We build 12 kV switchgear panels and still buy in the breaker. I want our own: a fixed indoor vacuum circuit breaker, three poles, 1,250 A continuous, breaking 25 kA (63 kA peak), good for 42 kV for a minute and 75 kV impulse. It must do open, 0.3 s, close-open, 180 s, close-open, and last 10,000 operations. We need 1,500 a year at a build cost near €3,000. We're a sheet-metal, machining and resin-casting shop. There's no money for big press dies, and once a frame is welded we can bore it along one line only; after that the fitters have just hand tools.

It has to drop into our existing panel. Phases are 210 mm apart and the two terminal rows 275 mm, the lower one 235 mm above the mounting rails. Each terminal is a flat 73 mm face with a central M18 and four M6 on a 57 mm circle. Four M12 bolts on 520 x 360 hold the base, and the faces stand 41 mm behind the rear pair. The earth bar takes an M12. Over everything that sticks out, stay within 850 wide, 520 deep and 650 high. Our lifting trolley stops at 130 kg.

Control is 220 V DC from the station battery, 6 A at most per circuit. It must be ready to close again within 15 s, and must trip at 70% voltage whatever has failed in the other circuits. With a flat battery one person must still be able to close and open it from the front. One command gives one closing, never a string of them. Seen from the front, the disconnector's linkage reaches us at the upper right, about 400 mm from the centre line: it must be blocked unless the breaker is open, and nobody may close the breaker while it is being worked. The panel also needs a mechanical signal of contact position on the left-hand side.

The designer's answer:

**What the brief comes down to**

1. *Contacts.* I take an 11 mm open gap and 4 mm of further drive, so the drive at each pole travels 15 mm. To hold against the 63 kA peak I aim at 2,400 N per contact. The contact spring has a rate of 227 N/mm. Preloaded by 6.6 mm it gives 1,500 N, and 2,400 N after the 4 mm.
2. *Energy.* Three contact springs take 3 x 1,950 N x 4 mm = 23 J. An opening spring that goes from 330 to about 630 N over 41 mm takes 20 J. Each closing must store about 43 J.
3. *Insulation.* For 75 kV impulse I aim at 125 mm in air.

**Where the mechanism stands**

4. *Behind the poles, not under them.* A pole is 512 mm tall and the mechanism's case 436 mm. Stacked, they reach 948 mm against the 650 allowed. So the frame is an L: the poles stand on a low deck and the case rises behind them.
5. *Cast poles.* The interrupters' metal ends are 90 mm across, so bare ones would leave 120 mm between phases. I cast each interrupter and both terminals into filled epoxy. The face plates are then 210 - 73 = 137 mm apart, and the heat sinks about 130 mm through the vents of their caps.
6. *One mechanism for three poles.* Three would triple springs, latches and gears. The cost aim rules that out.
7. *Sheet frame.* Cheeks are 3 mm, the deck 4 mm and the four inner plates 5 mm S235, welded. Frame and cover come to an estimated 35 kg. Doubling the thickness would add about as much again and break the 130 kg limit.

**Closing on a 6 A supply**

8. *A charged spring, not a closing magnet.* At 0.5 m/s the 15 mm take 30 ms, and 43 J in 30 ms is 1.4 kW. The supply gives 220 x 6 = 1.3 kW before any losses. A closing spring stretched from 690 to 2,100 N over 50 mm holds 70 J, 1.6 times the need. It is recharged after each closing, so a closed breaker has the next one in hand for the 0.3 s sequence.
9. *Charging.* The camshaft needs up to 39 N m. A 17:68 gear pair brings that to 9.8 N m, within the 12 N m of a 20 rpm gearmotor. A hand worm drives the same shaft, 51 turns per charge. Each has a roller clutch, so neither turns the other. A ratchet and pawl let the camshaft run ahead of the gears as the breaker closes.
10. *Leftover energy.* What the closing doesn't use swings the crank past bottom and back into the spring. A one-way bearing holds the camshaft there, so no recoil reaches the pawl or gears.

**From cam to contacts**

11. Cam, roller, rocker and two links turn the main shaft by 44 degrees. A crank, links and a pair of levers (70 and 102 mm arms) lift each insulating rod. The crank and links come nearly into line when closed. The shaft therefore carries about 110 N m as the contacts touch, but only about 85 N m fully closed.
12. *Current path.* The moving stem connects through a hundred copper foils, 60 x 10 mm. At the 24 mm hole for the rod they keep 360 mm², or 3.5 A/mm². Slit cups behind the contacts make an axial field to keep the arc diffuse.

**Holding 2,100 N and letting go with a small coil**

13. Closed, the links push with 85 N m / 53 mm = 1,600 N, which becomes about 2,100 N at a hook over the rocker's holding roller. The hook hangs on a trip latch. The hook's arm rests on a fixed bar, which takes part of the load. About 1,900 N is left on the latch, 11 mm from its pivot; the half-shaft holds it at 94 mm and sees about 220 N. It is cut to its centre, and a small turn lets the latch past.
14. The holding roller turns on its own needle bearing beside the cam roller, so the cam roller's spin can't drag the hook off. Latches, hook and rollers are case-hardened 16MnCr5 for the 10,000 operations.
15. The trip circuit has its own supply terminals and wires, without fuse or diode.

**Interlocks that need no battery**

16. A sector on the main shaft stops the disconnector's push rod after about 2.2 of its 26 mm unless the contacts are open. Once past it, the rod holds the trip half-shaft turned, and a sprung lever swings under the closing paddle.
17. The close button acts through a coupler. A pin on one drive link pushes it off the button's stem as the breaker closes. It returns only when the breaker is open and the button released. A relay does the same for the electrical command.
18. A lever on the main shaft outside the left cheek, seen from the front, gives the position signal.

**Making it**

- Frame, cover, cranks and links: laser-cut, and bent where needed, as 1,500 a year doesn't repay big press dies. The pole levers, small and 9,000 a year, are pierced and blanked. Inner plates are finished loose and welded on mandrels through their bores; only the main shaft's seats are bored afterwards, in one line.
- Interrupters: turned copper, sintered contacts and spun shields, brazed into an alumina envelope and cushioned in silicone before casting.
- Pole bodies, 4,500 a year: pressure-gelled epoxy. The core for the rod's room must draw straight down, so nothing may overhang it.
- Terminals: forged copper, then milled, tapped and silver-plated.
- Shafts and pins: turned, and ground where the fit needs it. The camshaft is ground to a sliding fit, so it goes in by hand; pins and keys carry its torque.
- Cam: milled from a laser-cut blank, hardened and ground.
- Flags, buttons, caps and stem guides: injection moulded.
- Bought: gearmotor, roller clutches, bearings, dashpot, switches, counter, terminal blocks, standard fasteners.

**Assembly**

1. Weld the frame, bore the main shaft's seats and coat it; press in the bushes.
2. Slide the main shaft through its cranks and pin them.
3. Fit the charging train, then slide in the camshaft.
4. Fit rocker, closing release, links and cam, then trip latch and trip release.
5. Bolt down the finished poles, shim their stays, set each wipe and pin the levers.
6. Fit the dashpot. Hook in the power springs slack and stretch them with their nuts. Set the contact gap at the dashpot.
7. Fit flags, board, interlock and wiring; then floor plate, caps and cover.

**Check against the brief**

- Panel interfaces: met, 210 x 275 grid, lower row at 235, base 520 x 360, M12 earth thread. The 73 mm faces have their M18 and four M6 on 57 mm, and stand 106 - 65 = 41 mm behind the rear bolts. The disconnector's paddle is 398 mm right of centre.
- Size: met, 740 wide of 850 over interlock rod and main shaft, 460 deep of 520 over busbar screws and buttons, 588 high of 650 with mounting bolts.
- Mass: estimated at 100 to 113 kg against 130; to be weighed.
- Ready within 15 s: met at rated motor speed. 192 degrees plus up to one ratchet tooth of 36, at 30 degrees/s, is under 8 s.
- 6 A: met in both coil circuits, 220 V / 96 ohm = 2.3 A. The motor runs on 70 W / 220 V = 0.3 A; its starting current is to be tested.
- 1,250 A: to be tested for temperature rise. At 40 microhm a pole the loss is 3 x 1,250² x 40 µΩ = 188 W.
- 25 kA, 63 kA peak, the operating sequence, 42 kV and 75 kV: to be tested. If the rod's skirt hung only 24 mm down over the earthed contact spring, the air path from the foil screws round it to the spring would be about 120 mm with the breaker closed, short of my 125. So the skirt hangs down 32 mm, at the price of a deeper mould: 120 + 8 = 128 mm, which leaves 125 once the contacts have worn by 3 mm.
- Tripping at 70% voltage: to be tested. I estimate 85 N of pull, or 75 N with the coil warm, against up to 58 N needed. The circuit has its own breaker in the panel and shares no wire, pin or track with the other two, so a short or blown fuse there leaves it live.
- Hand operation, single closing, disconnector interlock, position signal: provided mechanically; to be tested on the first machine.
- 10,000 operations: to be tested. The two power springs are the risk. They need shot-peened silicon-chrome wire and coned end coils, which must be ordered expressly.
- €3,000: not costed; parts, tooling and hours must be priced before release. One shared mechanism, no big press dies and repeated parts (seven equal hubs, four equal cranks) serve it.

Trade-offs I accept: a trip command during the closing stroke acts only once the cam leaves the roller. A worn pole is replaced whole.

Still open: the cam dwells for only a few milliseconds, so the hook must catch while still rebounding. If it misses, the breaker springs open again. I must work out the hook's return against the dwell before release; if it comes too late, the hook needs a stronger spring or the cam a longer dwell.

design.py (build123d, millimetres) builds the pieces and their assembly, and ends with product, the parts list, where each made piece names the folder of its shop programs. Its other words: bodies: what moves as one, the first standing still; joins: how the copies of a body hold; joints: a tree, each at 0 in the pose drawn; stops: copies that meet at the end of a range; loops: pins that close a linkage; couples: gears, screws, belts and cables; followers: pushed along until they touch; springs: their two ends; order: each copy with the way it comes from, and how far; show: about six seconds of the product at work; yearly: how many are made in a year; spec: the ratings, loads, sizes and flows of such a product; drives: what moves each axis; tools: tool points with their payload; harnesses: wires and cables with their ends, holds and runs, cut to length; fills: oil, gas, sand, potting or vacuum in a vessel, not drawn. Part 1 of 7:

FILE: design.py
"""Fixed indoor vacuum circuit breaker, 12 kV, 1250 A, 25 kA, drawn open and discharged.

x runs along the row of poles, the terminals face -y and the operator stands at +y. Points of the mechanism are (y, z).
"""

from functools import cache
from math import acos, asin, atan2, copysign, cos, degrees, dist, pi, radians, sin, sqrt, tan

from build123d import *


def polar(centre, radius, angle):
    return (centre[0] + radius * cos(radians(angle)), centre[1] + radius * sin(radians(angle)))


def heading(a, b):
    return degrees(atan2(b[1] - a[1], b[0] - a[0]))


def meet(a, ra, b, rb, side):
    """The point ra from a and rb from b, left (1) or right (-1) of the way from a to b."""
    d = dist(a, b)
    return polar(a, ra, heading(a, b) + side * degrees(acos((ra * ra + d * d - rb * rb) / (2 * ra * d))))


def seen_from(origin, point, turn=0):
    """A point in the coordinates of a piece that lies at origin, turned by turn."""
    return polar((0, 0), dist(origin, point), heading(origin, point) - turn)


O = (0, 0)

# Fits and standard parts
RUNNING, PRESS, END_PLAY, SIDE_PLAY, RELIEF_R = 0.05, 0.03, 0.3, 0.2, 0.5
FRAME_PLAY = 1.5  # each shaft and pin is located on one wall of the welded frame, and has this much room to float in the others
M3, M4, M5, M6, M8, M10, M12, M18, M20 = 3, 4, 5, 6, 8, 10, 12, 18, 20
PITCH = {M3: 0.5, M4: 0.7, M5: 0.8, M6: 1, M8: 1.25, M10: 1.5, M12: 1.75, M18: 2.5}
CLEARANCE = {M3: 3.4, M4: 4.5, M5: 5.5, M6: 6.6, M8: 9, M10: 11, M12: 13.5}  # ISO 273, medium
CLOSE_FIT = {M3: 3.2, M5: 5.3, M8: 8.4, M10: 10.5, M12: 13, M18: 19}  # ISO 273, fine
HEX_HEADS = {M4: (7, 2.8), M5: (8, 3.5), M6: (10, 4), M10: (16, 6.4), M12: (18, 7.5)}
CAP_HEADS = {M5: (8.5, 4), M6: (10, 5), M8: (13, 6), M10: (16, 8), M12: (18, 10), M18: (27, 14)}
PAN_HEADS = {M3: (5.6, 2.4), M4: (8, 3.1), M5: (9.5, 3.7)}
COUNTERBORES, BUTTON_HEADS = {M6: (11, 6.2), M12: (30, 16)}, {M5: (9.5, 2.75, 3)}
NUTS = {M4: (7, 3.2), M8: (13, 6.8), M12: (19, 10), M20: (30, 10)}
LOCK_COLLARS = {M4: (6.6, 5), M8: (12.2, 9.2)}  # nylon-insert nuts: collar, and height over it
WASHERS = {M5: (5.3, 10, 1), M8: (8.4, 16, 1.6), M10: (10.5, 20, 2), M12: (13, 24, 2.5), M18: (19, 34, 3)}
CONICAL_WASHERS = {M8: (8.4, 18, 2), M10: (10.5, 23, 2.5), M12: (13, 29, 3)}  # DIN 6796, pressed flat
SERRATED_WASHERS = {M4: (4.3, 8, 0.5), M5: (5.3, 10, 0.6), M6: (6.4, 11, 0.7), M8: (8.4, 15, 0.8)}  # DIN 6798, pressed flat
SPRING_WASHER, SEAT_WASHER = (18.5, 29.4, 3.5), (13, 35, 5)  # DIN 127 and DIN 6340
CLINCH_HOLE, CLINCH_BODY, STANDOFF_HOLE, STANDOFF_L = {M4: 5.4, M5: 6.4}, {M4: 7.9, M5: 8.7}, 4.2, 8
CLIPS = {5: (4, 9, 0.7), 6: (5, 11, 0.7), 8: (6, 12, 0.7), 10: (8, 16, 1), 12: (9, 18.5, 1.1), 16: (12, 23, 1.3)}  # DIN 6799, by shaft: groove, outside, thickness
SHAFT_CIRCLIP, HOUSING_CIRCLIP, CIRCLIP_PLAY = (23.9, 30, 1.2), (42, 49.5, 1.75), 0.1  # DIN 471 and DIN 472: bore, outside, thickness
MAIN_BUSH, INPUT_BUSH, HALF_SHAFT_BUSH, PUSH_BUSH, BUSH_FLANGE_T = (32, 39, 14), (22, 28, 8), (20, 24, 16), (10, 14, 12), 2  # outside, flange, length
CROSS_PIN_D, INPUT_PIN_D, CROSS_PIN_L, PINION_PIN_L = 8, 5, 40, 24  # ISO 8748
EYE_BOLT = (8, 18, 9, 75, 11)  # DIN 444, M8: hole, head, its thickness, length, start of the thread

# Frame
HALF_WIDTH, APRON, TOE, BACK, FRONT = 294, -85, 101, 150, 316
UNDERSIDE, DECK, KNEE, ROOF = 10, 76, 230, 446
SHEET, DECK_T, PLATE_T, FLOOR_T, COVER_T, FASCIA_T, GUARD_T, PANE_T = 3, 4, 5, 1, 1.5, 0.5, 1, 1
SOLE = UNDERSIDE + FLOOR_T
INSIDE = HALF_WIDTH - SHEET
SLOPE = heading((TOE, DECK), (BACK, KNEE))
PLATE_A, PLATE_B, PLATE_C, PLATE_D = -197, -130.5, -55, 62  # -x faces of the four inner plates
PLATE_FRONT, PLATE_HEM, PLATE_CORNER, SILL_BACK, SILL_LEDGE = 308, 95, 12, 222, 6
SPRING_WINDOWS = [((242, 374), (94, 98)), ((265, 128), (46, 178))]  # centre and size
MOTOR_WINDOW, TRIP_WINDOW, LOOM_WINDOW = ((228, 356), (106, 72)), ((216, 351), (82, 94)), ((265, 62), (46, 54))
BEZEL_NOTCH_Y, BEZEL_NOTCH_Z = 302, 210
BAR_W, BAR_T, ACCESS_D = 45, 12, 25  # foot bars
MOUNT_X, MOUNT_YS = 260, (-65, 295)
FLOOR_SCREW_YS, DIMPLE_D, DIMPLE_H, DIMPLE_SEAT = (0, 220), 11, 3, 18
FLOOR_SCREWS = [(x, y) for x in (-MOUNT_X, MOUNT_X) for y in FLOOR_SCREW_YS]
APRON_SLOT, APRON_SLOT_Z = (112, 20), 42
EARTH_HOLE = (-75, 33)
EARTH_BOLT_X, EARTH_BOLT = 208, polar((BACK, KNEE), -22, SLOPE)
LIFTING_HOLE, LIFTING_D, CAM_HOLE_D = (171, 414), 32, 36
GUARD_Y = TOE + 9
SIDE_HOLES = [((70, 48), 13), ((-13, 56), 17)]
SMALL_HOLES, SMALL_HOLE_D = [(222, 375), (284, 353), (225, 75)], 4
SIDE_BOSSES, SIDE_BOSS_HOLE, PLUG_RIM = [(22, 60), (-52, 60)], 10, 0.3
CARRIER_SCREWS = [(276, 234), (276, 415)]
WIRE_WAY, WIRE_WAY_D, ROOF_WAY = (240, 420), 26, (64, 32)
SHELF_Z, SHELF_YS, BUFFER_PAD_T = 200, (184, 256), 8
ROD_WAY_D = 80

# Front cover, places as (x, z)
PANEL = FRONT + COVER_T + FASCIA_T
FASCIA_W, COVER_LIP, COVER_LIP_ZS = 376, 10, (36, 424)
STATE_WINDOW, CHARGE_WINDOW, COUNTER_WINDOW = (7, 362), (-105, 362), (7, 305)
BUTTON_XS, BUTTON_Z, BUTTON_STROKE, BEZEL_D = (-62, 80), 226, 9, 30  # close, open
BUTTON_WELL, CRANK_WELL, WELL_BORE, WELL_CORNER = 12, 26, 26.4, 0.6
BUTTON_STEM_D, BUTTON_CLIP, BUTTON_SEAT = 8, -14.7, 5.5
BUTTON_D, BUTTON_RIM = 25, BUTTON_STROKE - BUTTON_WELL
BUTTON_PARTING, BUTTON_PAD = BUTTON_RIM + WELL_CORNER, 3
WORM_X, WORM_Z = -151, 166
COVER_SCREW_X, COVER_SCREW_Z = 276, SOLE + BAR_T / 2
ROOF_SCREWS = [(x, 303) for x in (-215, 215)]

# Pole, outside
POLE_PITCH = 210
POLES = (-POLE_PITCH, 0, POLE_PITCH)
LOWER = 245
UPPER = LOWER + 275
POLE_R, POLE_TOP, CAP_TOP, CAP_R = 71, 578, 588, 75
FOOT, FOOT_H, FOOT_R = (143, 158), 40, 20
FOOT_BOLTS = [(x, y) for x in (-52, 52) for y in (-58, 58)]
PAD_W, PAD_Y, PAD_TOP, SPINE_W, SPINE_Y, BLEND = 89, -73, 563, 54, 73, 3
BELLY, BELLY_TOP, SEAM_W, SEAM_H = 7, 240, 3, 0.7
RIBS, RIB_PITCH, FIRST_RIB, RIB_SHIFT = 6, 18, 90, 20
RIB_MEAN_R, RIB_FLANK, RIB_ROUND = 65, 19, 3.5
FACE_Y, FACE_D, FACE_T, FACE_CIRCLE, BOSS_R = -106, 73, 12, 57, 41
FACE_SCREWS = [polar(O, FACE_CIRCLE / 2, a) for a in (45, 225)]
BUSBAR_SCREW_L, BUSBAR_DEPTH, FACE_SINK = 50, 32, 9  # the screw engages 18 through a busbar 10 thick
STAY_Z, STAY_W, STAY_H = 382, 40, 30
STAY_SHIMS, STAY_SLOT = 2, (16, 14)  # with the foot bolted down, 0 to 4 of shims fill the gap at the stay, and its bolt floats 3 up or down and 2 aside
STAY_Y, STAY_PLATE, STAY_PLATE_T = BACK - STAY_SHIMS, (22, 24), 4
CAP_WALL, CAP_RIM, CAP_SKIRT, CAP_MOUTH, CAP_NECK = 2.4, 1.9, 11, POLE_R + 0.35, (POLE_R - 2.4, POLE_R - 0.8)
CAP_CATCH_Z, CAP_CATCH_W, CAP_CATCH_H, CAP_BARB = 564, 7, 10, 0.55

# Pole, inside
GAP, WIPE = 11, 4
ROOM_R, ROOM_TOP, ROOM_BED, WELL_R, WELL_MOUTH = 59, 316, -25.3, 56, 60
GUIDE_FLATS, GUIDE_EAR_T, GUIDE_PLAY, GUIDE_DRAFT = 46, 3, 0.3, 0.55
GUIDE_SCREWS, GUIDE_STUD_D, GUIDE_THREAD_L = [(-34, 0), (34, 0)], 8, 8
TERMINAL_Y, TERMINAL_R, UPPER_FLAT, LOWER_FLAT = FACE_Y + FACE_T, 25, 15, 10
UPPER_END, LOWER_END, FLAT_START, HEAD_R, HEAD_T = 30, -32, -63, 36, 17
UPPER_BAR, LOWER_BAR = (UPPER_END, (UPPER_FLAT, -UPPER_FLAT)), (LOWER_END, (-LOWER_FLAT,))
INSERT_FLATS, INSERT_L, INSERT_THREAD = 17, 28, (M10, 22.5)
CERAMIC_Z, CERAMIC_H, CERAMIC_R, CERAMIC_WALL = 340, 140, 47, 5
END_CUP_H, END_CUP_T, END_CUP_R, END_CUP_HOLE = 14, 2, 44, 34
SEAL_H, SEAL_R, SEAL_WALL, SEAL_SOCKET = 9, 45, 1.5, 5
BOTTLE_BOTTOM, BOTTLE_TOP = CERAMIC_Z - END_CUP_H, CERAMIC_Z + CERAMIC_H + END_CUP_H
GUIDE_SOCKET = BOTTLE_BOTTOM - ROOM_TOP
GUIDE_HEAD = GUIDE_SOCKET - END_PLAY
CUSHION_T, SHIELD_R, SHIELD_Z, SHIELD_H, SHIELD_T, SHIELD_SEAT, SHIELD_PLAY = 2.5, 39, 370, 92, 1, 10, 0.6
SHIELD_MOUTH, END_SHIELD_R, END_SHIELD_H, BELLOWS_COVER_R, BELLOWS_COVER_H, CURL_R, CURL_ANGLE = 29.5, 38, END_CUP_H + 4, 27.5, 24, 2, 270
SHIELD_FLANGE, SHIELD_CROWN_R, SHIELD_CROWN_ZS = 32.5, 36, (-5, 3)
CONTACT_R, CONTACT_T, COIL_CUP_H, COIL_CUP_WALL = 29, 4, 24, 7
SUPPORT_D, SUPPORT_T = 32, 2
SLITS, SLIT_W, SLIT_SLOPE, SLIT_ROOT, SLIT_Z = 6, 1.2, 25, 15, 17
MOVING_FACE = 410
FIXED_FACE = MOVING_FACE + GAP
MOVING_SEAT, FIXED_SEAT = MOVING_FACE - CONTACT_T - COIL_CUP_H, FIXED_FACE + CONTACT_T + COIL_CUP_H
STEM_R, STEM_FLATS, STEM_END, STEM_THREAD, STEM_FLANGE_D, SPIGOT_D, SPIGOT_L = 14, 24, 272, M12, 38, 20, COIL_CUP_WALL + 2
STEM_FLATS_L, MOVING_THREAD_L, FIXED_THREAD_L = BOTTLE_BOTTOM + 4 - STEM_END, 28, 26
BELLOWS_Z, BELLOWS_H, BELLOWS_DS, BELLOWS_FREE, BELLOWS_FOLDS, BELLOWS_PLY = BOTTLE_BOTTOM + END_CUP_T, 50, (36, 50), 57, 16, 0.1
GETTER = (50, 60, 1)
FOILS, FOIL_W, FOIL_T, FOIL_START, FOIL_BOW, FOIL_END, FOIL_CORNER = 100, 60, 10, -49.5, 42, -18, 10
FOIL_Z, FOIL_WAY_D = LOWER - LOWER_FLAT - FOIL_T, 24
FOIL_SCREWS, SINK_SCREWS = [(-13, -39.5), (13, -39.5)], [(0, -22), (0, 22)]
SINK_Z, SINK_BASE, SINK_L = UPPER + UPPER_FLAT, 6, 60
CUP_FOOT, CUP_SEAT, CUP_FLANGE_T, CONTACT_SPRING_H = -12, 22, 4, 56
SHANK_D, SHANK_HEAD_D, SHANK_HEAD_Z = 20, 25, CUP_FOOT - SIDE_PLAY
SETTING_THREAD, SETTING_PITCH, SETTING_GAP, SETTING_GRIP, SETTING_DEPTH = M12, 1.25, 4, 14, 17
STUD_Z, ROD_TOP, STUD_THREAD_L, STUD_KNURL = 168, 210, 37, (20, 36)
ROD_INSERT_FLATS, ROD_HEXAGON_L, SHEDS, SHED_PITCH, FIRST_SHED = 22, 14, 5, 13, 31
STUD_SHOULDER, SHANK_SHOULDER = STEM_END - FOIL_T - CONICAL_WASHERS[STEM_THREAD][2] - STUD_Z, CUP_SEAT + CONTACT_SPRING_H - SETTING_GAP
SHANK_THREAD_Z, SHANK_TOP = SHANK_SHOULDER + SETTING_GAP, SHANK_SHOULDER + SETTING_GAP + SEAT_WASHER[2] + SETTING_GRIP

# Linkage from the cam to the poles, but for the axes of main shaft and camshaft
MAIN, CAM, SHAFT_D = (172, 132), (238, 275), 25
PIVOT, LEVER_REAR, LEVER_FRONT, LEVER_IN, LEVER_T = (70, 43), 70, 102, 14, 6
POLE_CRANK, POLE_LINK, POLE_LINK_T, DRIVE_CRANK, DRIVE_LINK, CRANK_T = 36, 65, 8, 55, 87, 10
LINK_PLAY, SPACER_D, LINK_SPACER_L = 0.5, 20, 9.2
LEVER_OUT, LINK_OUT = LEVER_IN + LEVER_T, CRANK_T / 2 + LINK_PLAY + POLE_LINK_T
BRACKET_OUT = LEVER_OUT + LINK_PLAY + DECK_T
ROCKER, ROCKER_ARM, ROCKER_TUBE_D, ROCKER_BUSH, ROLLER_R, HOLDING_R = (172, 218), 66, 25, (18, 20), 14, 10.5
PIN_D, PIVOT_D, EYE_R, PIVOT_EYE_R, LEVER_BORE = 12, 16, 12, 18, 22
HORN_SEAT_D, HORN_PIN_D, HORN_HEAD = 6, 8, (7.6, 0.6)
LEVER_TILT = degrees(asin((GAP + WIPE) / 2 / LEVER_REAR))
CUP_PIN = polar(PIVOT, -LEVER_REAR, LEVER_TILT)
LEVER_PIN, LEVER_PIN_SHUT = (polar(PIVOT, LEVER_FRONT, a) for a in (LEVER_TILT, -LEVER_TILT))
CRANK_PIN, CRANK_PIN_SHUT = (meet(MAIN, POLE_CRANK, p, POLE_LINK, 1) for p in (LEVER_PIN, LEVER_PIN_SHUT))
MAIN_TURN = heading(MAIN, CRANK_PIN) - heading(MAIN, CRANK_PIN_SHUT)
DRIVE_PIN, DRIVE_PIN_SHUT = (polar(MAIN, DRIVE_CRANK, a) for a in (MAIN_TURN / 2, -MAIN_TURN / 2))
ROLLER, ROLLER_SHUT = (meet(ROCKER, ROCKER_ARM, p, DRIVE_LINK, 1) for p in (DRIVE_PIN, DRIVE_PIN_SHUT))
ROCKER_TURN = heading(ROCKER, ROLLER) - heading(ROCKER, ROLLER_SHUT)
LINK_TURN = heading(ROLLER, DRIVE_PIN)
HORN = seen_from(ROLLER_SHUT, (292, 232), heading(ROLLER_SHUT, DRIVE_PIN_SHUT))
HORN_PIN = polar(ROLLER, dist(O, HORN), LINK_TURN + heading(O, HORN))
LOCKOUT_SHUT, LOCKOUT_GAP, LOCKOUT_SLOT_W = (298, 258), 1, 10
LOCKOUT_SEAT_D, LOCKOUT_HEAD, LOCKOUT_COLLAR, LOCKOUT_EYE_R = 10, (11.6, 0.6), (13, 2), 10
LOCKOUT = seen_from(ROLLER_SHUT, LOCKOUT_SHUT, heading(ROLLER_SHUT, DRIVE_PIN_SHUT))
LOCKOUT_PIN = polar(ROLLER, dist(O, LOCKOUT), LINK_TURN + heading(O, LOCKOUT))
SPRING_SEAT = CUP_PIN[1] + CUP_SEAT
ROD_Z = SPRING_SEAT + CONTACT_SPRING_H
ROD_INSERT_Z = ROD_Z + SEAT_WASHER[2]
ROLLER_X, ROLLER_W, LINK_T, NEEDLE_CUP, NEEDLE_PRESS, NEEDLE_PLAY = -33, 28, 5, (16, 10), 0.03, 0.01
LINK_XS = (ROLLER_X - LINK_PLAY - LINK_T, ROLLER_X + ROLLER_W + LINK_PLAY)
ROCKER_XS = (LINK_XS[0] - LINK_PLAY - LINK_T, LINK_XS[1] + LINK_T + LINK_PLAY)
BAY = PLATE_D - PLATE_C - PLATE_T
CLIP_ROOM, BAY_PIN_L = END_PLAY + CLIPS[PIVOT_D][2], BAY + 2 * PLATE_T + FRAME_PLAY
ROCKER_TUBE_L = BAY - CLIP_ROOM - FRAME_PLAY
DRIVE_CRANK_X, OPENING_CRANK_X, SIDE_LEVER_X = -24, 152, 303
SECTOR_X, SECTOR_R, SECTOR_SPAN = 70.5, 61, (48, 100)
HUB_D, HUB_L, HUB_PIN, CRANK_BORE, CRANK_EYE_R = 40, 30, 20, 33, 24
HUBS = [*((x - way * CRANK_T / 2, way) for x, way in zip(POLES, (-1, 1, 1))), (SIDE_LEVER_X, 1), (DRIVE_CRANK_X + CRANK_T, -1), (OPENING_CRANK_X + CRANK_T, -1), (SECTOR_X, 1)]
HOUSING_L, HOUSING_LIP, HOUSING_BORE, BEARING_D, BEARING_W, INNER_RING_D, COLLAR_D = 20, 3, 42, 47, 12, 32, 31
MAIN_BEARING = INSIDE - HOUSING_L + HOUSING_LIP
CAM_HOUSING_D, CAM_FLANGE_D, CAM_FLANGE_T, CAM_SPIGOT_L = 56, 78, 4, PLATE_T + 1
ONE_WAY_D, ONE_WAY_W, ONE_WAY_RING_D, ONE_WAY_PRESS, ONE_WAY_KEY_H = 52, 15, 34, 0.02, 6  # CSK 25 P, with a keyway to DIN 6885-3
ONE_WAY_HOUSING_D, ONE_WAY_FLANGE_D, ONE_WAY_CIRCLIP = 62, 84, (46.5, 55, 2)
HOUSING_SCREWS, ONE_WAY_SCREWS = ([polar(CAM, d / 2 - M5, a) for a in (60, 180, 300)] for d in (CAM_FLANGE_D, ONE_WAY_FLANGE_D))
DASHPOT_X, DASHPOT_Z, DASHPOT_L, DASHPOT_STROKE, DASHPOT_HOLE = 173, DRIVE_PIN[1] + EYE_R, 80, 12, M20 + 0.5
DASHPOT_ROD, BUFFER_ROLLER_W = (6, 39.9, 12, 3.9), 17

# Charging train
MODULE, PINION_TEETH, WHEEL_TEETH, WORM_TEETH, WORM_R = 2, 17, 68, 24, 11
PINION_RIM, WHEEL_RIM, BACKLASH, WORM_BACKLASH, WORM_L, WORM_WHEEL_W = (11, 28), (16, 31), 0.1, 0.3, 28, 14
WORM_END, WORM_BODY_D, CRANK_SQUARE = FRONT - 4, 16.5, (10, 18)
WORM_CHAMFER = WORM_R + MODULE - WORM_BODY_D / 2
GEAR_CENTRES = MODULE * (PINION_TEETH + WHEEL_TEETH) / 2
INPUT_Z = WORM_Z + WORM_R + MODULE * WORM_TEETH / 2
INPUT = (CAM[0] - sqrt(GEAR_CENTRES**2 - (CAM[1] - INPUT_Z) ** 2), INPUT_Z)
INPUT_D, INPUT_ENDS, PINION_X, PINION_PIN = 16, (PLATE_A, -107.5), PLATE_A + PLATE_T + BUSH_FLANGE_T + LINK_PLAY, 5.5
PULLER_THREAD = (M6, 8)
WORM_BLOCK_YS, WORM_BLOCK_T, WORM_JOURNAL = (169, 268), 12, 14
WORM_SCREWS = [(y, WORM_Z + z) for y in WORM_BLOCK_YS for z in (-7, 7)]
CLUTCH_X, CLUTCH_D, CLUTCH_W, CLUTCH_PRESS, CLUTCH_CUP_D, CLUTCH_PIN_X = -123.5, 22, 16, 0.03, 32, -101
WORM_CLUTCH_W = 26
WORM_CLUTCH_X = PLATE_B - BUSH_FLANGE_T - LINK_PLAY - WORM_CLUTCH_W
GEARBOX_X, GEARBOX_SHAFT_D, GEARBOX_SHAFT, GEARBOX_THREAD_L, MOTOR_AXIS, MOTOR_R = -95, 12, (-11, 26), 14, (26, 12), 27
MOTOR_BOLTS = [polar(INPUT, 30, a) for a in (60, 215, 300)]
CAM_BEARINGS = [x + CAM_SPIGOT_L - HOUSING_LIP for x in (PLATE_A, PLATE_C)]
CAMSHAFT_D = SHAFT_D - 0.03  # f6, 0.01 or more under the smallest bore of a 6005 bearing
CRANK_X, CRANK_W, THROW, CHARGED = -228, 15, 25, 192
BOB_R, BOB_SPAN, SPRING_PIN_D, SPRING_PIN_COLLAR, SPRING_PIN_SEAT, SPOOL_W = 65, 120, 16, 24, 3, 14
SWITCH_CAM_X, SWITCH_CAM_T, SWITCH_CAM_R, SWITCH_CAM_L, SWITCH_CAM_PIN = -124, 8, 46, 24, 16
WHEEL_X, WHEEL_L, WHEEL_BUSH = CAM_BEARINGS[0] + FRAME_PLAY - LINK_PLAY, 42.5, (28, 40)
RATCHET_TEETH, RATCHET_R, RATCHET_ROOT, RATCHET_CORNER, FIRST_TOOTH, PAWL_T = 10, 30, 25, 2.8, -23, 8
PAWL, PAWL_EYE, PAWL_CARRIER_X = polar(CAM, 41, -75), polar(CAM, 38, FIRST_TOOTH + 2), WHEEL_X + WHEEL_L + LINK_PLAY
PAWL_X, PAWL_GRIP = PAWL_CARRIER_X - LINK_PLAY - PAWL_T, PAWL_T + LINK_PLAY + CRANK_W
PAWL_HUB_R, PAWL_TAIL, PAWL_TAIL_R, PAWL_SWING, PAWL_STOP_D, PAWL_STOP_L = 9, polar(CAM, 54, heading(CAM, PAWL) - 16), 3, 15, 6, 22
PAWL_FLANK = heading(PAWL, PAWL_TAIL) - PAWL_SWING - degrees(acos((PAWL_HUB_R - PAWL_TAIL_R) / dist(PAWL, PAWL_TAIL)))
PAWL_STOP = polar(polar(PAWL, PAWL_HUB_R + PAWL_STOP_D / 2, PAWL_FLANK), 13, PAWL_FLANK + 90)
LIFT_PIN, LIFT_PIN_D, LIFT_PIN_L = polar(CAM, 58, 101), 8, 32
CAMSHAFT_PINS = (CRANK_X + CRANK_W / 2, PAWL_CARRIER_X + CRANK_W / 2, SWITCH_CAM_X + SWITCH_CAM_PIN)
CAM_X, CAM_T, CAM_BASE, CAM_DWELL, OVERTRAVEL = -32, 14, 20, -62, 1.5
CAM_ROLLER_W = CAM_X + CAM_T - ROLLER_X
HOLDING_X, HOLDING_W = ROLLER_X + CAM_ROLLER_W + SIDE_PLAY, ROLLER_W - CAM_ROLLER_W - SIDE_PLAY
CAM_FLANK = [(26, 9), (54.5, 45), (49, 51), (8, 53), (155, 12)]  # radius and angle of each arc, from the dwell down to the base circle
KEY_W, KEY_H, KEY_SEAT, KEYWAY_TOP, KEYWAY_R = 8, 7, SHAFT_D / 2 - 4, SHAFT_D / 2 + 3.3, 0.5
CAM_TOP = round(dist(CAM, ROLLER_SHUT) - ROLLER_R + OVERTRAVEL, 1)
CLOSING_SPRING_X, CLOSING_ANCHOR, OPENING_SPRING_X, OPENING_ANCHOR = -MOUNT_X, (CAM[0], 50), 132, (208, 362)
ANCHOR_D, ANCHOR_FLATS, ANCHOR_SEAT_L, ANCHOR_STUDS, ANCHOR_STUD_L = 16, 12, 18, (-40, 40), 80
ANCHOR_NECK, SPOOL_NECK, OPENING_NECK, CLOSING_WIRE, OPENING_WIRE = 14, 20, 13, 8, 4.5
ANCHOR_LUG_Z, ANCHOR_LUG_T = OPENING_ANCHOR[1] + 19, 6
SPRING_PIN, SPRING_PIN_L, SPOOL_SEAT = polar(CAM, THROW, -90), CRANK_X - CLOSING_SPRING_X + SPOOL_W / 2 + SIDE_PLAY, (SPOOL_NECK + CLOSING_WIRE) / 2
CLOSING_SEATS = [polar(CLOSING_ANCHOR, (ANCHOR_NECK + CLOSING_WIRE) / 2, -90), polar(SPRING_PIN, SPOOL_SEAT, 90)]  # the middle of each hook's wire, beyond its neck
OPENING_SEATS = [polar(p, -d / 2, heading(DRIVE_PIN, OPENING_ANCHOR)) for p, d in ((DRIVE_PIN, OPENING_NECK + OPENING_WIRE), (OPENING_ANCHOR, EYE_BOLT[0] - OPENING_WIRE))]

# Latches and releases
HALF_SHAFT, HALF_R, HALF_TILT, PASSING, TOE_GAP, TOOTH_GAP = (292, 199), 8, 25, 1.8, 4.5, 0.6
HALF_SHAFT_ENDS, HALF_SHAFT_CLIPS = ((-139, -49.5), (-48.5, 106)), (PLATE_B + PLATE_T + BUSH_FLANGE_T + SIDE_PLAY, PLATE_D - 10.5)
HOOK, HOOK_X, HOOK_T, HOOK_LAP, HOOK_UNDERCUT, HOOK_HOLLOW_R = (256, 142), -16, 10, 8, 3, 90
HOOK_FACE = heading(HOOK, ROLLER_SHUT) + HOOK_UNDERCUT
HOOK_SEAT = polar(ROLLER_SHUT, HOLDING_R, HOOK_FACE)
HOOK_HOLLOW = polar(HOOK_SEAT, -HOOK_HOLLOW_R, HOOK_FACE)
HOOK_TIP = polar(HOOK_HOLLOW, HOOK_HOLLOW_R, HOOK_FACE + degrees(HOOK_LAP / HOOK_HOLLOW_R))
ROLLER_SWEEP = ROCKER_ARM + HOLDING_R + 0.05
HOOK_TIP_OUT = meet(HOOK, dist(HOOK, HOOK_TIP), ROCKER, ROLLER_SWEEP, -1)
HOOK_SWING = heading(HOOK, HOOK_TIP) - heading(HOOK, HOOK_TIP_OUT)
LATCH, LATCH_X, LATCH_T, LATCH_STOP, LATCH_STOP_D = (270, 330), -114, 8, (271, 228), 8
STUD_JOURNAL, STUD_HOLE, SHOULDER_SLOPE, TRIP_EYE_R, HOOK_EYE_R = 10, M8 + 0.1, 12, 15, 13
TRIP, TRIP_X, HOOK_LINK_X = (287, 107), HOOK_X - LINK_PLAY - LATCH_T, HOOK_X + HOOK_T + LINK_PLAY
STOP_ARM, STOP_BAR_D, STOP_HOLE_D = 36, 12, 17
STOP_BAR = polar(TRIP, STOP_ARM, 90)
BACK_STOP, BACK_STOP_CLIPS, HOOK_BUFFER_D = (286.8, 174), (-SIDE_PLAY - CLIPS[STOP_BAR_D][2], PLATE_T + SIDE_PLAY), 20
TRIP_SWING = degrees((STOP_HOLE_D - STOP_BAR_D) / STOP_ARM)
HOOK_REST = polar(STOP_BAR, STOP_BAR_D / 2, TRIP_SWING / 2 - 90)
NOTCHES = [((x - 2, x + LATCH_T + 2), way - HALF_TILT) for x, way in ((LATCH_X, heading(HALF_SHAFT, LATCH)), (TRIP_X, heading(TRIP, HALF_SHAFT)))]
CATCH_THROW, CATCH_R, CATCH_W, CATCH_STUD_D, CATCH_COLLAR_T = 32, 8, 9, 8, 1.5
CATCH_CLIP = CATCH_COLLAR_T + SIDE_PLAY + CATCH_W + END_PLAY
CATCH = polar(CAM, CATCH_THROW, -CHARGED)
LATCH_SHOULDER = polar(polar(CAM, CATCH_THROW, 0), CATCH_R, 90 - SHOULDER_SLOPE)
LATCH_TOE, TRIP_TOOTH = (meet(pivot, dist(pivot, HALF_SHAFT) + side * PASSING, HALF_SHAFT, HALF_R + gap, side) for pivot, side, gap in ((LATCH, -1, TOE_GAP), (TRIP, 1, TOOTH_GAP)))
PADDLE_W, PADDLE_T, PADDLE_OFF, PADDLE_SEAT, PADDLE_DROP, PADDLE_SCREWS = 34, 2.5, 20, 5, 11, (-9, 9)
TAB_Z, PADDLE_FLAT, PADDLE_TAB, PADDLE_UPRIGHT = HALF_SHAFT[1] - PADDLE_DROP, PADDLE_W + 1.2, 34, 39
SOLENOID_Y, SOLENOID_Z, SOLENOID_H, SOLENOID_OFF, SOLENOID_STROKE, CORE_H = 271, 120, 46, 29, 6, 14
PADDLE_XS, SOLENOID_XS = ((PLATE_C - off, PLATE_D + PLATE_T + off) for off in (PADDLE_OFF, SOLENOID_OFF))
PLUNGER_D, PLUNGER_GUIDE_D, PLUNGER_TAIL_D, PLUNGER_THREAD, PLUNGER_FACE = 18, 18.25, M4, (-8, 1), CORE_H + SOLENOID_STROKE
YOKE_T, CORE_SPIGOT_D, CORE_HEAD, CORE_SEAT = 5, 10, (12.5, 1), CORE_H - 8
BOBBIN_H, BOBBIN_CHEEK, WINDING_DS, WINDING_TURNS, WINDING_WIRE = SOLENOID_H - 2 * YOKE_T - END_PLAY, 1.5, (21, 37), 3000, 0.25
BOBBIN_CORNER, BOBBIN_MOUTH_R = 0.7, 2
YOKE_SCREW_Y, YOKE_SCREW_ZS = 5, (15, 31)
YOKE_SCREWS = [(SOLENOID_Y + YOKE_SCREW_Y, SOLENOID_Z + z) for z in YOKE_SCREW_ZS]
RETURN_ARM, RETURN_OFF = 30, 7
RETURN_LENGTH, LATCH_SPRING_LENGTH, HOOK_SPRING_LENGTH, POST_D, POST_NECK, POST_HEAD, POST_L = 40, 60, 106, 6, 4, 4, 16
PAWL_POST = meet(CAM, 27, PAWL_EYE, RETURN_LENGTH - POST_NECK, 1)
BLOCKER, BLOCKER_X, BLOCKER_TIP_X, BLOCKER_FACE, BLOCKER_ZS = (260, 104), -32, -76, 255.9, (168, TAB_Z - PADDLE_T - 2.5)
COUPLER, COUPLER_T, COUPLER_PIN_D, COUPLER_DROP, COUPLER_SLOT, COUPLER_SWING = (297, 326), 2, 8, 8, 11, 5.5
COUPLER_X, COUPLER_ZS, COUPLER_GRIP = PLATE_C - SIDE_PLAY, (BUTTON_Z - COUPLER_T, COUPLER[1] + 24), PLATE_T + COUPLER_T + 2 * SIDE_PLAY
PADDLE_NOTCH = (BUTTON_XS[0] - 12, 211)  # where the closing paddle's upright is cut away for the button's stem, as (x, z)
FINGER_X, FINGER_D, FINGER_L, FINGER_REACH, FINGER_WAY = -37.5, 4, 50, 40, 208

# Flags and switches
STATE_FLAG, FLAG_ARM, FLAG_LINK, FLAG_LINK_X = (280, STATE_WINDOW[1]), 42, 106, 27
FLAG_R, FLAG_HUB, FLAG_T, VANE_T, VANE_DRAFT, FLAG_PIN_D, FLAG_LINK_T = 32, 22, 3, 2.4, 0.6, 5, 2
SPINDLE_D, SPINDLE_END, SPINDLE_THREAD_L = 8, 7, 9
FLAG_PIN = meet(STATE_FLAG, FLAG_ARM, HORN_PIN, FLAG_LINK, -1)
WAFERS, WAFER_PITCH, FIRST_WAFER, WAFER_SIZE = 8, 14, 8, (48, 50)
WAFER_GAP, AUX_FLANGE_T, AUX_CAMS = 2, 3, (20, 6, 110)
AUX_L = FIRST_WAFER + WAFERS * WAFER_PITCH - WAFER_GAP
AUX_SCREWS = [(STATE_FLAG[0], STATE_FLAG[1] + z) for z in (-35, 35)]
CHARGE_FLAG, CHARGE_FLAG_X, CHARGE_FLAG_HUB = (195, 332), -122, 14
LIMIT, LIMIT_W, LIMIT_TOP, LIMIT_PLUNGER, LIMIT_STROKE = (222, 356), 20, 29.5, (3, 8, 5, 1.5), 2.5
LIMIT_X = PLATE_B + PLATE_T + LIMIT_W / 2
LIMIT_HOLES = [(y, 20) for y in (-7, -32.4)]
LIMIT_SCREWS = [(LIMIT[0] + y, LIMIT[1] + z) for y, z in LIMIT_HOLES]
COUNTER_SIZE, COUNTER_PLUNGER, COUNTER_STROKE, COUNTER_THREAD_L, CARRIER_T = (32, 30, 26), (6, 28, 9, 2), 4, 8, 2
COUNTER_Y, COUNTER_TOP, COUNTER_TIP = 299, COUNTER_WINDOW[1] + COUNTER_SIZE[2] / 2, HORN_PIN[1] + HORN_PIN_D / 2
COUNTER_BRACKET_Y = COUNTER_Y - 2
COUNTER_SCREWS = [(COUNTER_WINDOW[0] + x, COUNTER_BRACKET_Y) for x in (-9, 9)]
COUNTER_BRACKET_SCREWS = [(COUNTER_BRACKET_Y, z) for z in (292, 306)]
BOARD, BOARD_SIZE, BOARD_T, BOARD_CORNER = (243, 324), (90, 160), 1.6, 2
BOARD_SCREWS = [(BOARD[0] + y, BOARD[1] + z) for y in (-40, 40) for z in (-75, 75)]

# Return springs: body, x of the spring, its eye on the lever, the way to its post, and its length inside the hooks
RETURNS = [
    ("closing half-shaft", PLATE_C - RETURN_OFF, (HALF_SHAFT[0] - RETURN_ARM, TAB_Z), 90, RETURN_LENGTH),
    ("trip half-shaft", PLATE_D + PLATE_T + RETURN_OFF, (HALF_SHAFT[0] - RETURN_ARM, TAB_Z), 90, RETURN_LENGTH),
    ("charge flag", CHARGE_FLAG_X + 2, (170, CHARGE_FLAG[1]), 90, RETURN_LENGTH),
    ("closing latch", LATCH_X + 13, (257, 346), 90, LATCH_SPRING_LENGTH),
    ("holding hook", HOOK_X + 27, (266, 174), 186, HOOK_SPRING_LENGTH),
    ("blocking lever", BLOCKER_X + PADDLE_T / 2, (290, 87), 283, RETURN_LENGTH),
    ("driving pawl", PAWL_CARRIER_X + 5, PAWL_EYE, heading(PAWL_EYE, PAWL_POST), RETURN_LENGTH),
    ("close coupler", PLATE_C - RETURN_OFF, (COUPLER[0] - 7, COUPLER_ZS[1]), 90, RETURN_LENGTH),
]
SPRING_XS, EYES = ([row[k] for row in RETURNS] for k in (1, 2))
POSTS = [polar(eye, length - POST_NECK, way) for _, _, eye, way, length in RETURNS]
RETURN_SEATS = [(polar(eye, -POST_NECK / 2, way), polar(eye, length - POST_NECK / 2, way)) for _, _, eye, way, length in RETURNS]

# On the roof
LOCK_ROD, LOCK_ROD_D, LOCK_ROD_ENDS, LOCK_FLAT, LOCK_TILT, LOCK_TURN = (190, 490), 10, (-407, 108), 3, 40, 45
LOCK_PADDLE_W, LOCK_PADDLE_T, LOCK_BRACKETS, LOCK_BRACKET_SCREWS = 18, 3, (-286, 98), (14, 26)
LOCK_FLAT_W, LOCK_CLIPS = LOCK_PADDLE_W + SIDE_PLAY, (LOCK_BRACKETS[1] - END_PLAY - CLIPS[LOCK_ROD_D][2], LOCK_BRACKETS[1] + SHEET + END_PLAY)
PUSH_X, PUSH_Y, PUSH_TIP, PUSH_D, PUSH_L, PUSH_PIN_D, PUSH_PIN_L = 77, 218, 176, 6, 372, 2.5, 16
LOCK_PADDLE_XS = (LOCK_ROD_ENDS[0] + LOCK_PADDLE_W / 2, PUSH_X)
PUSH_PIN_Z, PUSH_PIN_LOW = (LOCK_ROD[1] + (PUSH_Y - LOCK_ROD[0]) * tan(radians(a)) + (LOCK_FLAT - PUSH_PIN_D / 2) / cos(radians(a)) for a in (LOCK_TILT, LOCK_TILT - LOCK_TURN))
PUSH_STROKE = PUSH_PIN_Z - PUSH_PIN_LOW
PUSH_SPRING_ZS, PUSH_COLLAR_L, PUSH_COLLAR_T = (SHELF_Z + DECK_T + BUSH_FLANGE_T, 266), 24, 8
PUSH_PIN_ZS = (PUSH_PIN_Z, PUSH_SPRING_ZS[1] + PUSH_COLLAR_T / 2, TAB_Z + PUSH_PIN_D)  # for the inner paddle, the collar and the trip paddle
PUSH_CLIP_ZS = (ROOF + BUSH_FLANGE_T - PUSH_BUSH[2] - CLIPS[PUSH_D][2], ROOF + BUSH_FLANGE_T + PUSH_STROKE)
LOCK_SWITCH = (PUSH_Y + 8, PUSH_SPRING_ZS[1] + PUSH_COLLAR_T)
LOCK_SWITCH_SCREWS = [(LOCK_SWITCH[0] - y, LOCK_SWITCH[1] + z) for y, z in LIMIT_HOLES]
RAIL_W, RAIL_HAT, RAIL_H, RAIL_T = 35, 27, 7.5, 1  # DIN hat rail, EN 60715
RAIL_Y, RAIL_ENDS, RAIL_SLOTS, RAIL_PITCH = 254, (-287, 83), 15, 25
RAIL_SCREW_XS = [sum(RAIL_ENDS) / 2 + side * (RAIL_SLOTS // 2) * RAIL_PITCH for side in (-1, 0, 1)]
STRIP_X, WAYS, WAY_PITCH, STRIPS, END_STOP_W = -248, 10, 6.2, 5, 9.5
HOOD, HOOD_SIZE, HOOD_WALL = (130, 254), (76, 44, 42), 2.5
HOOD_CORNER, HOOD_DRAFT = 18, 2
HOOD_MOUTH_R, HOOD_MOUTH_H, SHUT_OFF = 10.5, 28, 4  # the mouth's sides lean as far as the mould's halves need to shut on each other
HOOD_SCREWS = [(HOOD[0], HOOD[1] + y) for y in (-28, 28)]
ROOF_NUTS = {M4: HOOD_SCREWS, M5: [*ROOF_SCREWS, *((x, RAIL_Y) for x in RAIL_SCREW_XS), *((x + s, LOCK_ROD[0]) for x in LOCK_BRACKETS for s in LOCK_BRACKET_SCREWS)]}
STRIP_XS = [STRIP_X + k * WAYS * WAY_PITCH for k in range(STRIPS)]
STRIP_HALF, STRIP_MOUTH_Z, STRIP_TOP, STRIP_BEAD = 21, 19, (12, 38), (0.5, 2)
LOOM_Y, LOOM_Z = 202, ROOF + 14

# Cable tie mounts: what each sticks on, its seat, the way up from it, the way of the loom, and the loom's height above it
TIE_MOUNTS = [
    *(("Back wall-1", (*p, ROOF), (0, 0, 1), (-1, 0, 0), LOOM_Z - ROOF) for p in ((185, 167), (110, 167), (-117, LOOM_Y))),
    ("Back wall-1", (-8, WIRE_WAY[0], ROOF - SHEET), (0, 0, -1), (-1, 0, 0), 9),
    ("Buffer shelf-1", (235, SHELF_YS[1], SHELF_Z + 16), (0, 1, 0), (0, 0, -1), 10),
    *(("Sill-1", (x, 275, SOLE + SHEET), (0, 0, 1), (-1, 0, 0), 10) for x in (205, 5)),
    ("Auxiliary switch-1", (PLATE_D + PLATE_T + AUX_L, STATE_FLAG[0] - 8, STATE_FLAG[1] - 12), (1, 0, 0), (0, 0, -1), 11),
    ("Control cheek-1", (INSIDE, 270, 115), (-1, 0, 0), (0, 0, -1), 10),
    ("Back wall-1", (232, 212, ROOF), (0, 0, 1), (0, -1, 0), LOOM_Z - ROOF),
]

# Coil springs: wire, outside, active coils, free length, fitted length, ends; hooked springs measure from seat to seat
SPRINGS = {
    "closing": (CLOSING_WIRE, 55, 14.25, 200.5, dist(*CLOSING_SEATS), "hooks"),
    "opening": (OPENING_WIRE, 32, 28, 170.5, dist(*OPENING_SEATS), "hooks"),
    "return": (0.7, 7, 26, 30, RETURN_LENGTH, "hooks"),
    "latch": (1.2, 9, 22, 41, LATCH_SPRING_LENGTH, "hooks"),
    "hook": (1.8, 14, 28, 72, HOOK_SPRING_LENGTH, "hooks"),
    "contact": (7, 37, 4, 62.6, CONTACT_SPRING_H, "closed"),
    "plunger": (0.5, 6, 9, 19, PLUNGER_FACE - CORE_SEAT, "closed"),
    "button": (0.9, 14, 4, 26, BUTTON_WELL + BUTTON_SEAT, "closed"),
    "push": (1.1, 10, 20, 76, PUSH_SPRING_ZS[1] - PUSH_SPRING_ZS[0], "closed"),
}
# The two power springs are of shot-peened silicon-chrome wire, and their end coils are coned in to hooks of these mean diameters; the cones are not drawn
CONED_HOOKS = {"closing": 30, "opening": 18}

ON_BASE = (Align.CENTER, Align.CENTER, Align.MIN)
CUT = Mode.SUBTRACT


# Sketches and features that many pieces share


def outline(points):
    """A face through corners (u, v) or rounded corners (u, v, radius)."""
    corners, stops = [Vector(p[0], p[1]) for p in points], []
    for k, corner in enumerate(corners):
        radius = points[k][2] if len(points[k]) > 2 else 0
        back, on = (corners[k - 1] - corner).normalized(), (corners[(k + 1) % len(corners)] - corner).normalized()
        if radius:
            half = acos(back.dot(on)) / 2
            stops.append([corner + back * (radius / tan(half)), corner + (back + on).normalized() * (radius / sin(half) - radius), corner + on * (radius / tan(half))])
        else:
            stops.append([corner])
    edges = []
    for stop, following in zip(stops, stops[1:] + stops[:1]):
        if len(stop) == 3:
            edges.append(Edge.make_three_point_arc(*stop))
        if (following[0] - stop[-1]).length > 1e-6:
            edges.append(Edge.make_line(stop[-1], following[0]))
    face = Face(Wire(edges))
    return face if face.normal_at().Z > 0 else -face


def both_sides(points):
    """The corners of a symmetric outline, from those of its right half."""
    return [*points, *((-u, *rest) for u, *rest in points[::-1])]


def folded(points, thickness, radius):
    """The section of a bent sheet: one face runs through the points and the metal lies to its left."""
    ways = [heading(a, b) for a, b in zip(points, points[1:])]
    near, far = [], []
    for point, before, after in zip(points, ways[:1] + ways, ways + ways[-1:]):
        turn = (after - before + 180) % 360 - 180
        radii = (0, 0) if not turn else (radius + thickness, radius) if turn > 0 else (radius, radius + thickness)
        near.append((*point, radii[0]))
        far.append((*polar(point, thickness / cos(radians(turn / 2)), before + turn / 2 + 90), radii[1]))
    return outline(near + far[::-1])


def hollow_corners(face):
    """The sharp inside corners of an outline."""
    ring = lambda v: [(*polar((v.X, v.Y), 0.2, a), v.Z) for a in range(5, 360, 10)]
    return [v for v in face.outer_wire().vertices() if sum(map(face.is_inside, ring(v))) > 19]


def arm(a, ra, b, rb):
    """Two round ends and the tangents between them."""
    way, spread = heading(a, b), degrees(acos((ra - rb) / dist(a, b)))
    with BuildSketch() as sketch:
        with BuildLine():
            first = ThreePointArc(polar(a, ra, way + spread), polar(a, -ra, way), polar(a, ra, way - spread))
            second = ThreePointArc(polar(b, rb, way - spread), polar(b, rb, way), polar(b, rb, way + spread))
            Line(first @ 1, second @ 0)
            Line(second @ 1, first @ 0)
        make_face()
    return sketch.sketch


def sector(inner, outer, start, end):
    """Part of a ring, between two angles."""
    with BuildSketch() as sketch:
        with BuildLine():
            first = ThreePointArc(*(polar(O, outer, a) for a in (start, (start + end) / 2, end)))
            second = ThreePointArc(*(polar(O, inner, a) for a in (end, (start + end) / 2, start)))
            Line(first @ 1, second @ 0)
            Line(second @ 1, first @ 0)
        make_face()
    return sketch.sketch


def gear(teeth, first_tooth, backlash):
    """Involute teeth of 20 degrees."""
    pitch = MODULE * teeth / 2
    base, root, tip = pitch * cos(radians(20)), pitch - 1.25 * MODULE, pitch + MODULE
    unrolled = lambda r: tan(acos(base / r)) - acos(base / r)
    half = lambda r: degrees((pi * MODULE / 2 - backlash) / (2 * pitch) + unrolled(pitch) - unrolled(max(r, base)))
    radii, edges = [root + (tip - root) * k / 6 for k in range(7)], []
    for k in range(teeth):
        at, step = first_tooth + 360 * k / teeth, 360 / teeth
        edges.append(Edge.make_spline([Vector(polar(O, r, at - half(r))) for r in radii]))
        edges.append(Edge.make_three_point_arc(*(polar(O, tip, at + s * half(tip)) for s in (-1, 0, 1))))
        edges.append(Edge.make_spline([Vector(polar(O, r, at + half(r))) for r in radii[::-1]]))
        edges.append(Edge.make_three_point_arc(*(polar(O, root, at + a) for a in (half(root), step / 2, step - half(root)))))
    return Face(Wire(edges))


def spin(profile, place=Location(), mode=Mode.ADD):
    """Revolves a half section (r, z) about the z axis of a place."""
    section = profile if isinstance(profile, Face) else outline(profile)
    revolve(place * (Plane.XZ * section), Axis.Z.located(place), mode=mode)


def boss(d, z0, z1, at=O, mode=Mode.ADD):
    with Locations((*at, z0)):
        Cylinder(d / 2, z1 - z0, align=ON_BASE, mode=mode)

def block(xs, ys, zs, mode=Mode.ADD):
    with Locations((min(xs), min(ys), min(zs))):
        Box(*(abs(b - a) for a, b in (xs, ys, zs)), align=Align.MIN, mode=mode)


def drill(d, depth, along, *places):
    with Locations(*(Plane(place, z_dir=along).location for place in places)):
        Cylinder(d / 2, depth, align=ON_BASE, mode=CUT)


def cross_hole(d, *heights):
    """Holes through a shaft or hub, along x."""
    drill(d, 100, (1, 0, 0), *((-50, 0, z) for z in heights))


def holes(d, *places):
    with Locations(*places):
        Circle(d / 2, mode=CUT)


def groove(inner, outer, z, width, at=O):
    spin([(inner / 2, z), (outer / 2, z), (outer / 2, z + width), (inner / 2, z + width)], Pos(*at), CUT)


def clip_groove(d, z, at=O):
    """The groove for a DIN 6799 clip that lies from z upward."""
    groove(CLIPS[d][0], d + 1, z, CLIPS[d][2] + RUNNING, at)


def grinding_relief(d, shoulder, way=1):
    with Locations((0, 0, shoulder + way * RELIEF_R)):
        Torus(d / 2, RELIEF_R, mode=CUT)


def hook_groove(neck, seat, z):
    """A round groove for a spring's hook."""
    with Locations((0, 0, z)):
        Torus(neck / 2 + seat, seat, mode=CUT)


def circlip_groove(z, way=1):
    """The groove for a DIN 471 circlip that lies against a face at z."""
    width = SHAFT_CIRCLIP[2] + CIRCLIP_PLAY
    groove(SHAFT_CIRCLIP[0], SHAFT_D + 1, min(z, z + way * width), width)


def shaft(d, z0, z1, edge=0.5):
    spin([(0, z0), (d / 2 - edge, z0), (d / 2, z0 + edge), (d / 2, z1 - edge), (d / 2 - edge, z1), (0, z1)])


def run_x(section, x0, x1, mode=Mode.ADD):
    """Extrudes a section (y, z) along x."""
    extrude(Plane.YZ.offset(x0) * section, x1 - x0, dir=(1, 0, 0), mode=mode)


def run_y(section, y0, y1, mode=Mode.ADD):
    """Extrudes a section (x, z) along y."""
    extrude(Plane.XZ.offset(-y0) * section, y1 - y0, dir=(0, 1, 0), mode=mode)


def tube(bore, outside, length):
    with BuildPart() as part:
        with BuildSketch():
            Circle(outside / 2)
            holes(bore, O)
        extrude(amount=length)
    return part.part


def roller(bore, outside, length):
    with BuildPart() as part:
        shaft(outside, 0, length)
        Hole(bore / 2)
    return part.part


def coil_spring(name):
    wire, outside, _, _, fitted, _ = SPRINGS[name]
    return tube(outside - 2 * wire, outside, fitted)


def headed_pin(d, grip, play=RUNNING, length=None):
    """A pivot pin: its head lies under z = 0 and its clip just beyond the grip."""
    tip, rim, head_t = 3.5, 2.5, 2.5
    with BuildPart() as part:
        shaft(d - play, -1, length or grip + tip)
        shaft(d + 2 * rim, -head_t, 0, 0.3)
        grinding_relief(d - play, 0)
        clip_groove(d, grip + END_PLAY)
    return part.part


# Frame and covers


def cheek(small_d, small_holes):
    notch, (low, high) = FRONT - COVER_LIP, COVER_LIP_ZS
    with BuildPart() as part:
        with BuildSketch():
            add(outline([(APRON, SOLE), (FRONT, SOLE), (FRONT, low - 1), (notch, low - 1), (notch, high + 1), (FRONT, high + 1), (FRONT, ROOF, 2 * SHEET),
                         (BACK, ROOF, 2 * SHEET), (BACK, KNEE, SHEET), (TOE, DECK), (APRON, DECK, 2 * DECK_T)]))
            holes(LIFTING_D, LIFTING_HOLE)
            holes(CAM_HOLE_D, CAM)
            holes(BEARING_D + 1, MAIN)
            for place, d in SIDE_HOLES:
                holes(d, place)
            holes(SIDE_BOSS_HOLE, *SIDE_BOSSES)
            holes(small_d, *small_holes)
        extrude(amount=SHEET)
    return part.part


def make_spring_cheek():
    return cheek(SMALL_HOLE_D, SMALL_HOLES)


def make_control_cheek():
    return cheek(CLEARANCE[M4], CARRIER_SCREWS)


def make_side_boss():
    r, length, head_r, head_t, edge = SIDE_BOSS_HOLE / 2 - RUNNING, 8, 8, 3, 0.5
    with BuildPart() as part:
        spin([(0, -length), (r - edge, -length), (r, edge - length), (r, 0), (head_r, 0), (head_r, head_t, 1.5), (0, head_t)])
        Hole(M6 / 2)
    return part.part


def make_deck():
    with BuildPart() as part:
        run_x(folded([(GUARD_Y + GUARD_T, DECK), (APRON, DECK), (APRON, SOLE)], DECK_T, DECK_T), -INSIDE, INSIDE)
        with BuildSketch(Plane.XY.offset(DECK)):
            with Locations(*((x, 0) for x in POLES)):
                Circle(ROD_WAY_D / 2)
                with Locations(*FOOT_BOLTS):
                    Circle(CLEARANCE[M10] / 2)
        extrude(amount=-DECK_T, mode=CUT)
        with BuildSketch(Plane.XZ.offset(-APRON)):
            with Locations(*((x, APRON_SLOT_Z) for x in POLES)):
                SlotOverall(*APRON_SLOT)
            with Locations(EARTH_HOLE):  # for the M12 bolt of the panel's earth bar
                Circle(CLOSE_FIT[M12] / 2)
        extrude(amount=-DECK_T, mode=CUT)
    return part.part


def make_back_wall():
    """Slope, upright, roof and front lip in one sheet."""
    start, lip, down = polar((TOE, DECK), SHEET / tan(radians(SLOPE)), SLOPE), 20, (0, 0, -1)
    with BuildPart() as part:
        run_x(folded([(FRONT, ROOF - lip), (FRONT, ROOF), (BACK, ROOF), (BACK, KNEE), start], SHEET, SHEET), -INSIDE, INSIDE)
        with BuildSketch(Plane.XZ.offset(-BACK)):
            with Locations(*((x, STAY_Z) for x in POLES)):
                SlotOverall(*STAY_SLOT, rotation=90)
        extrude(amount=-SHEET, mode=CUT)
        drill(CLEARANCE[M8], SHEET, (0, *polar(O, 1, SLOPE - 90)), (EARTH_BOLT_X, *EARTH_BOLT))
        with BuildSketch(Plane.XY.offset(ROOF)):  # way for the wiring
            with Locations(HOOD):
                SlotOverall(*ROOF_WAY)
        extrude(amount=-SHEET, mode=CUT)
        drill(PUSH_BUSH[0], SHEET, down, (PUSH_X, PUSH_Y, ROOF))
        for d, places in ROOF_NUTS.items():
            drill(CLINCH_HOLE[d], SHEET, down, *((*p, ROOF) for p in places))
    return part.part
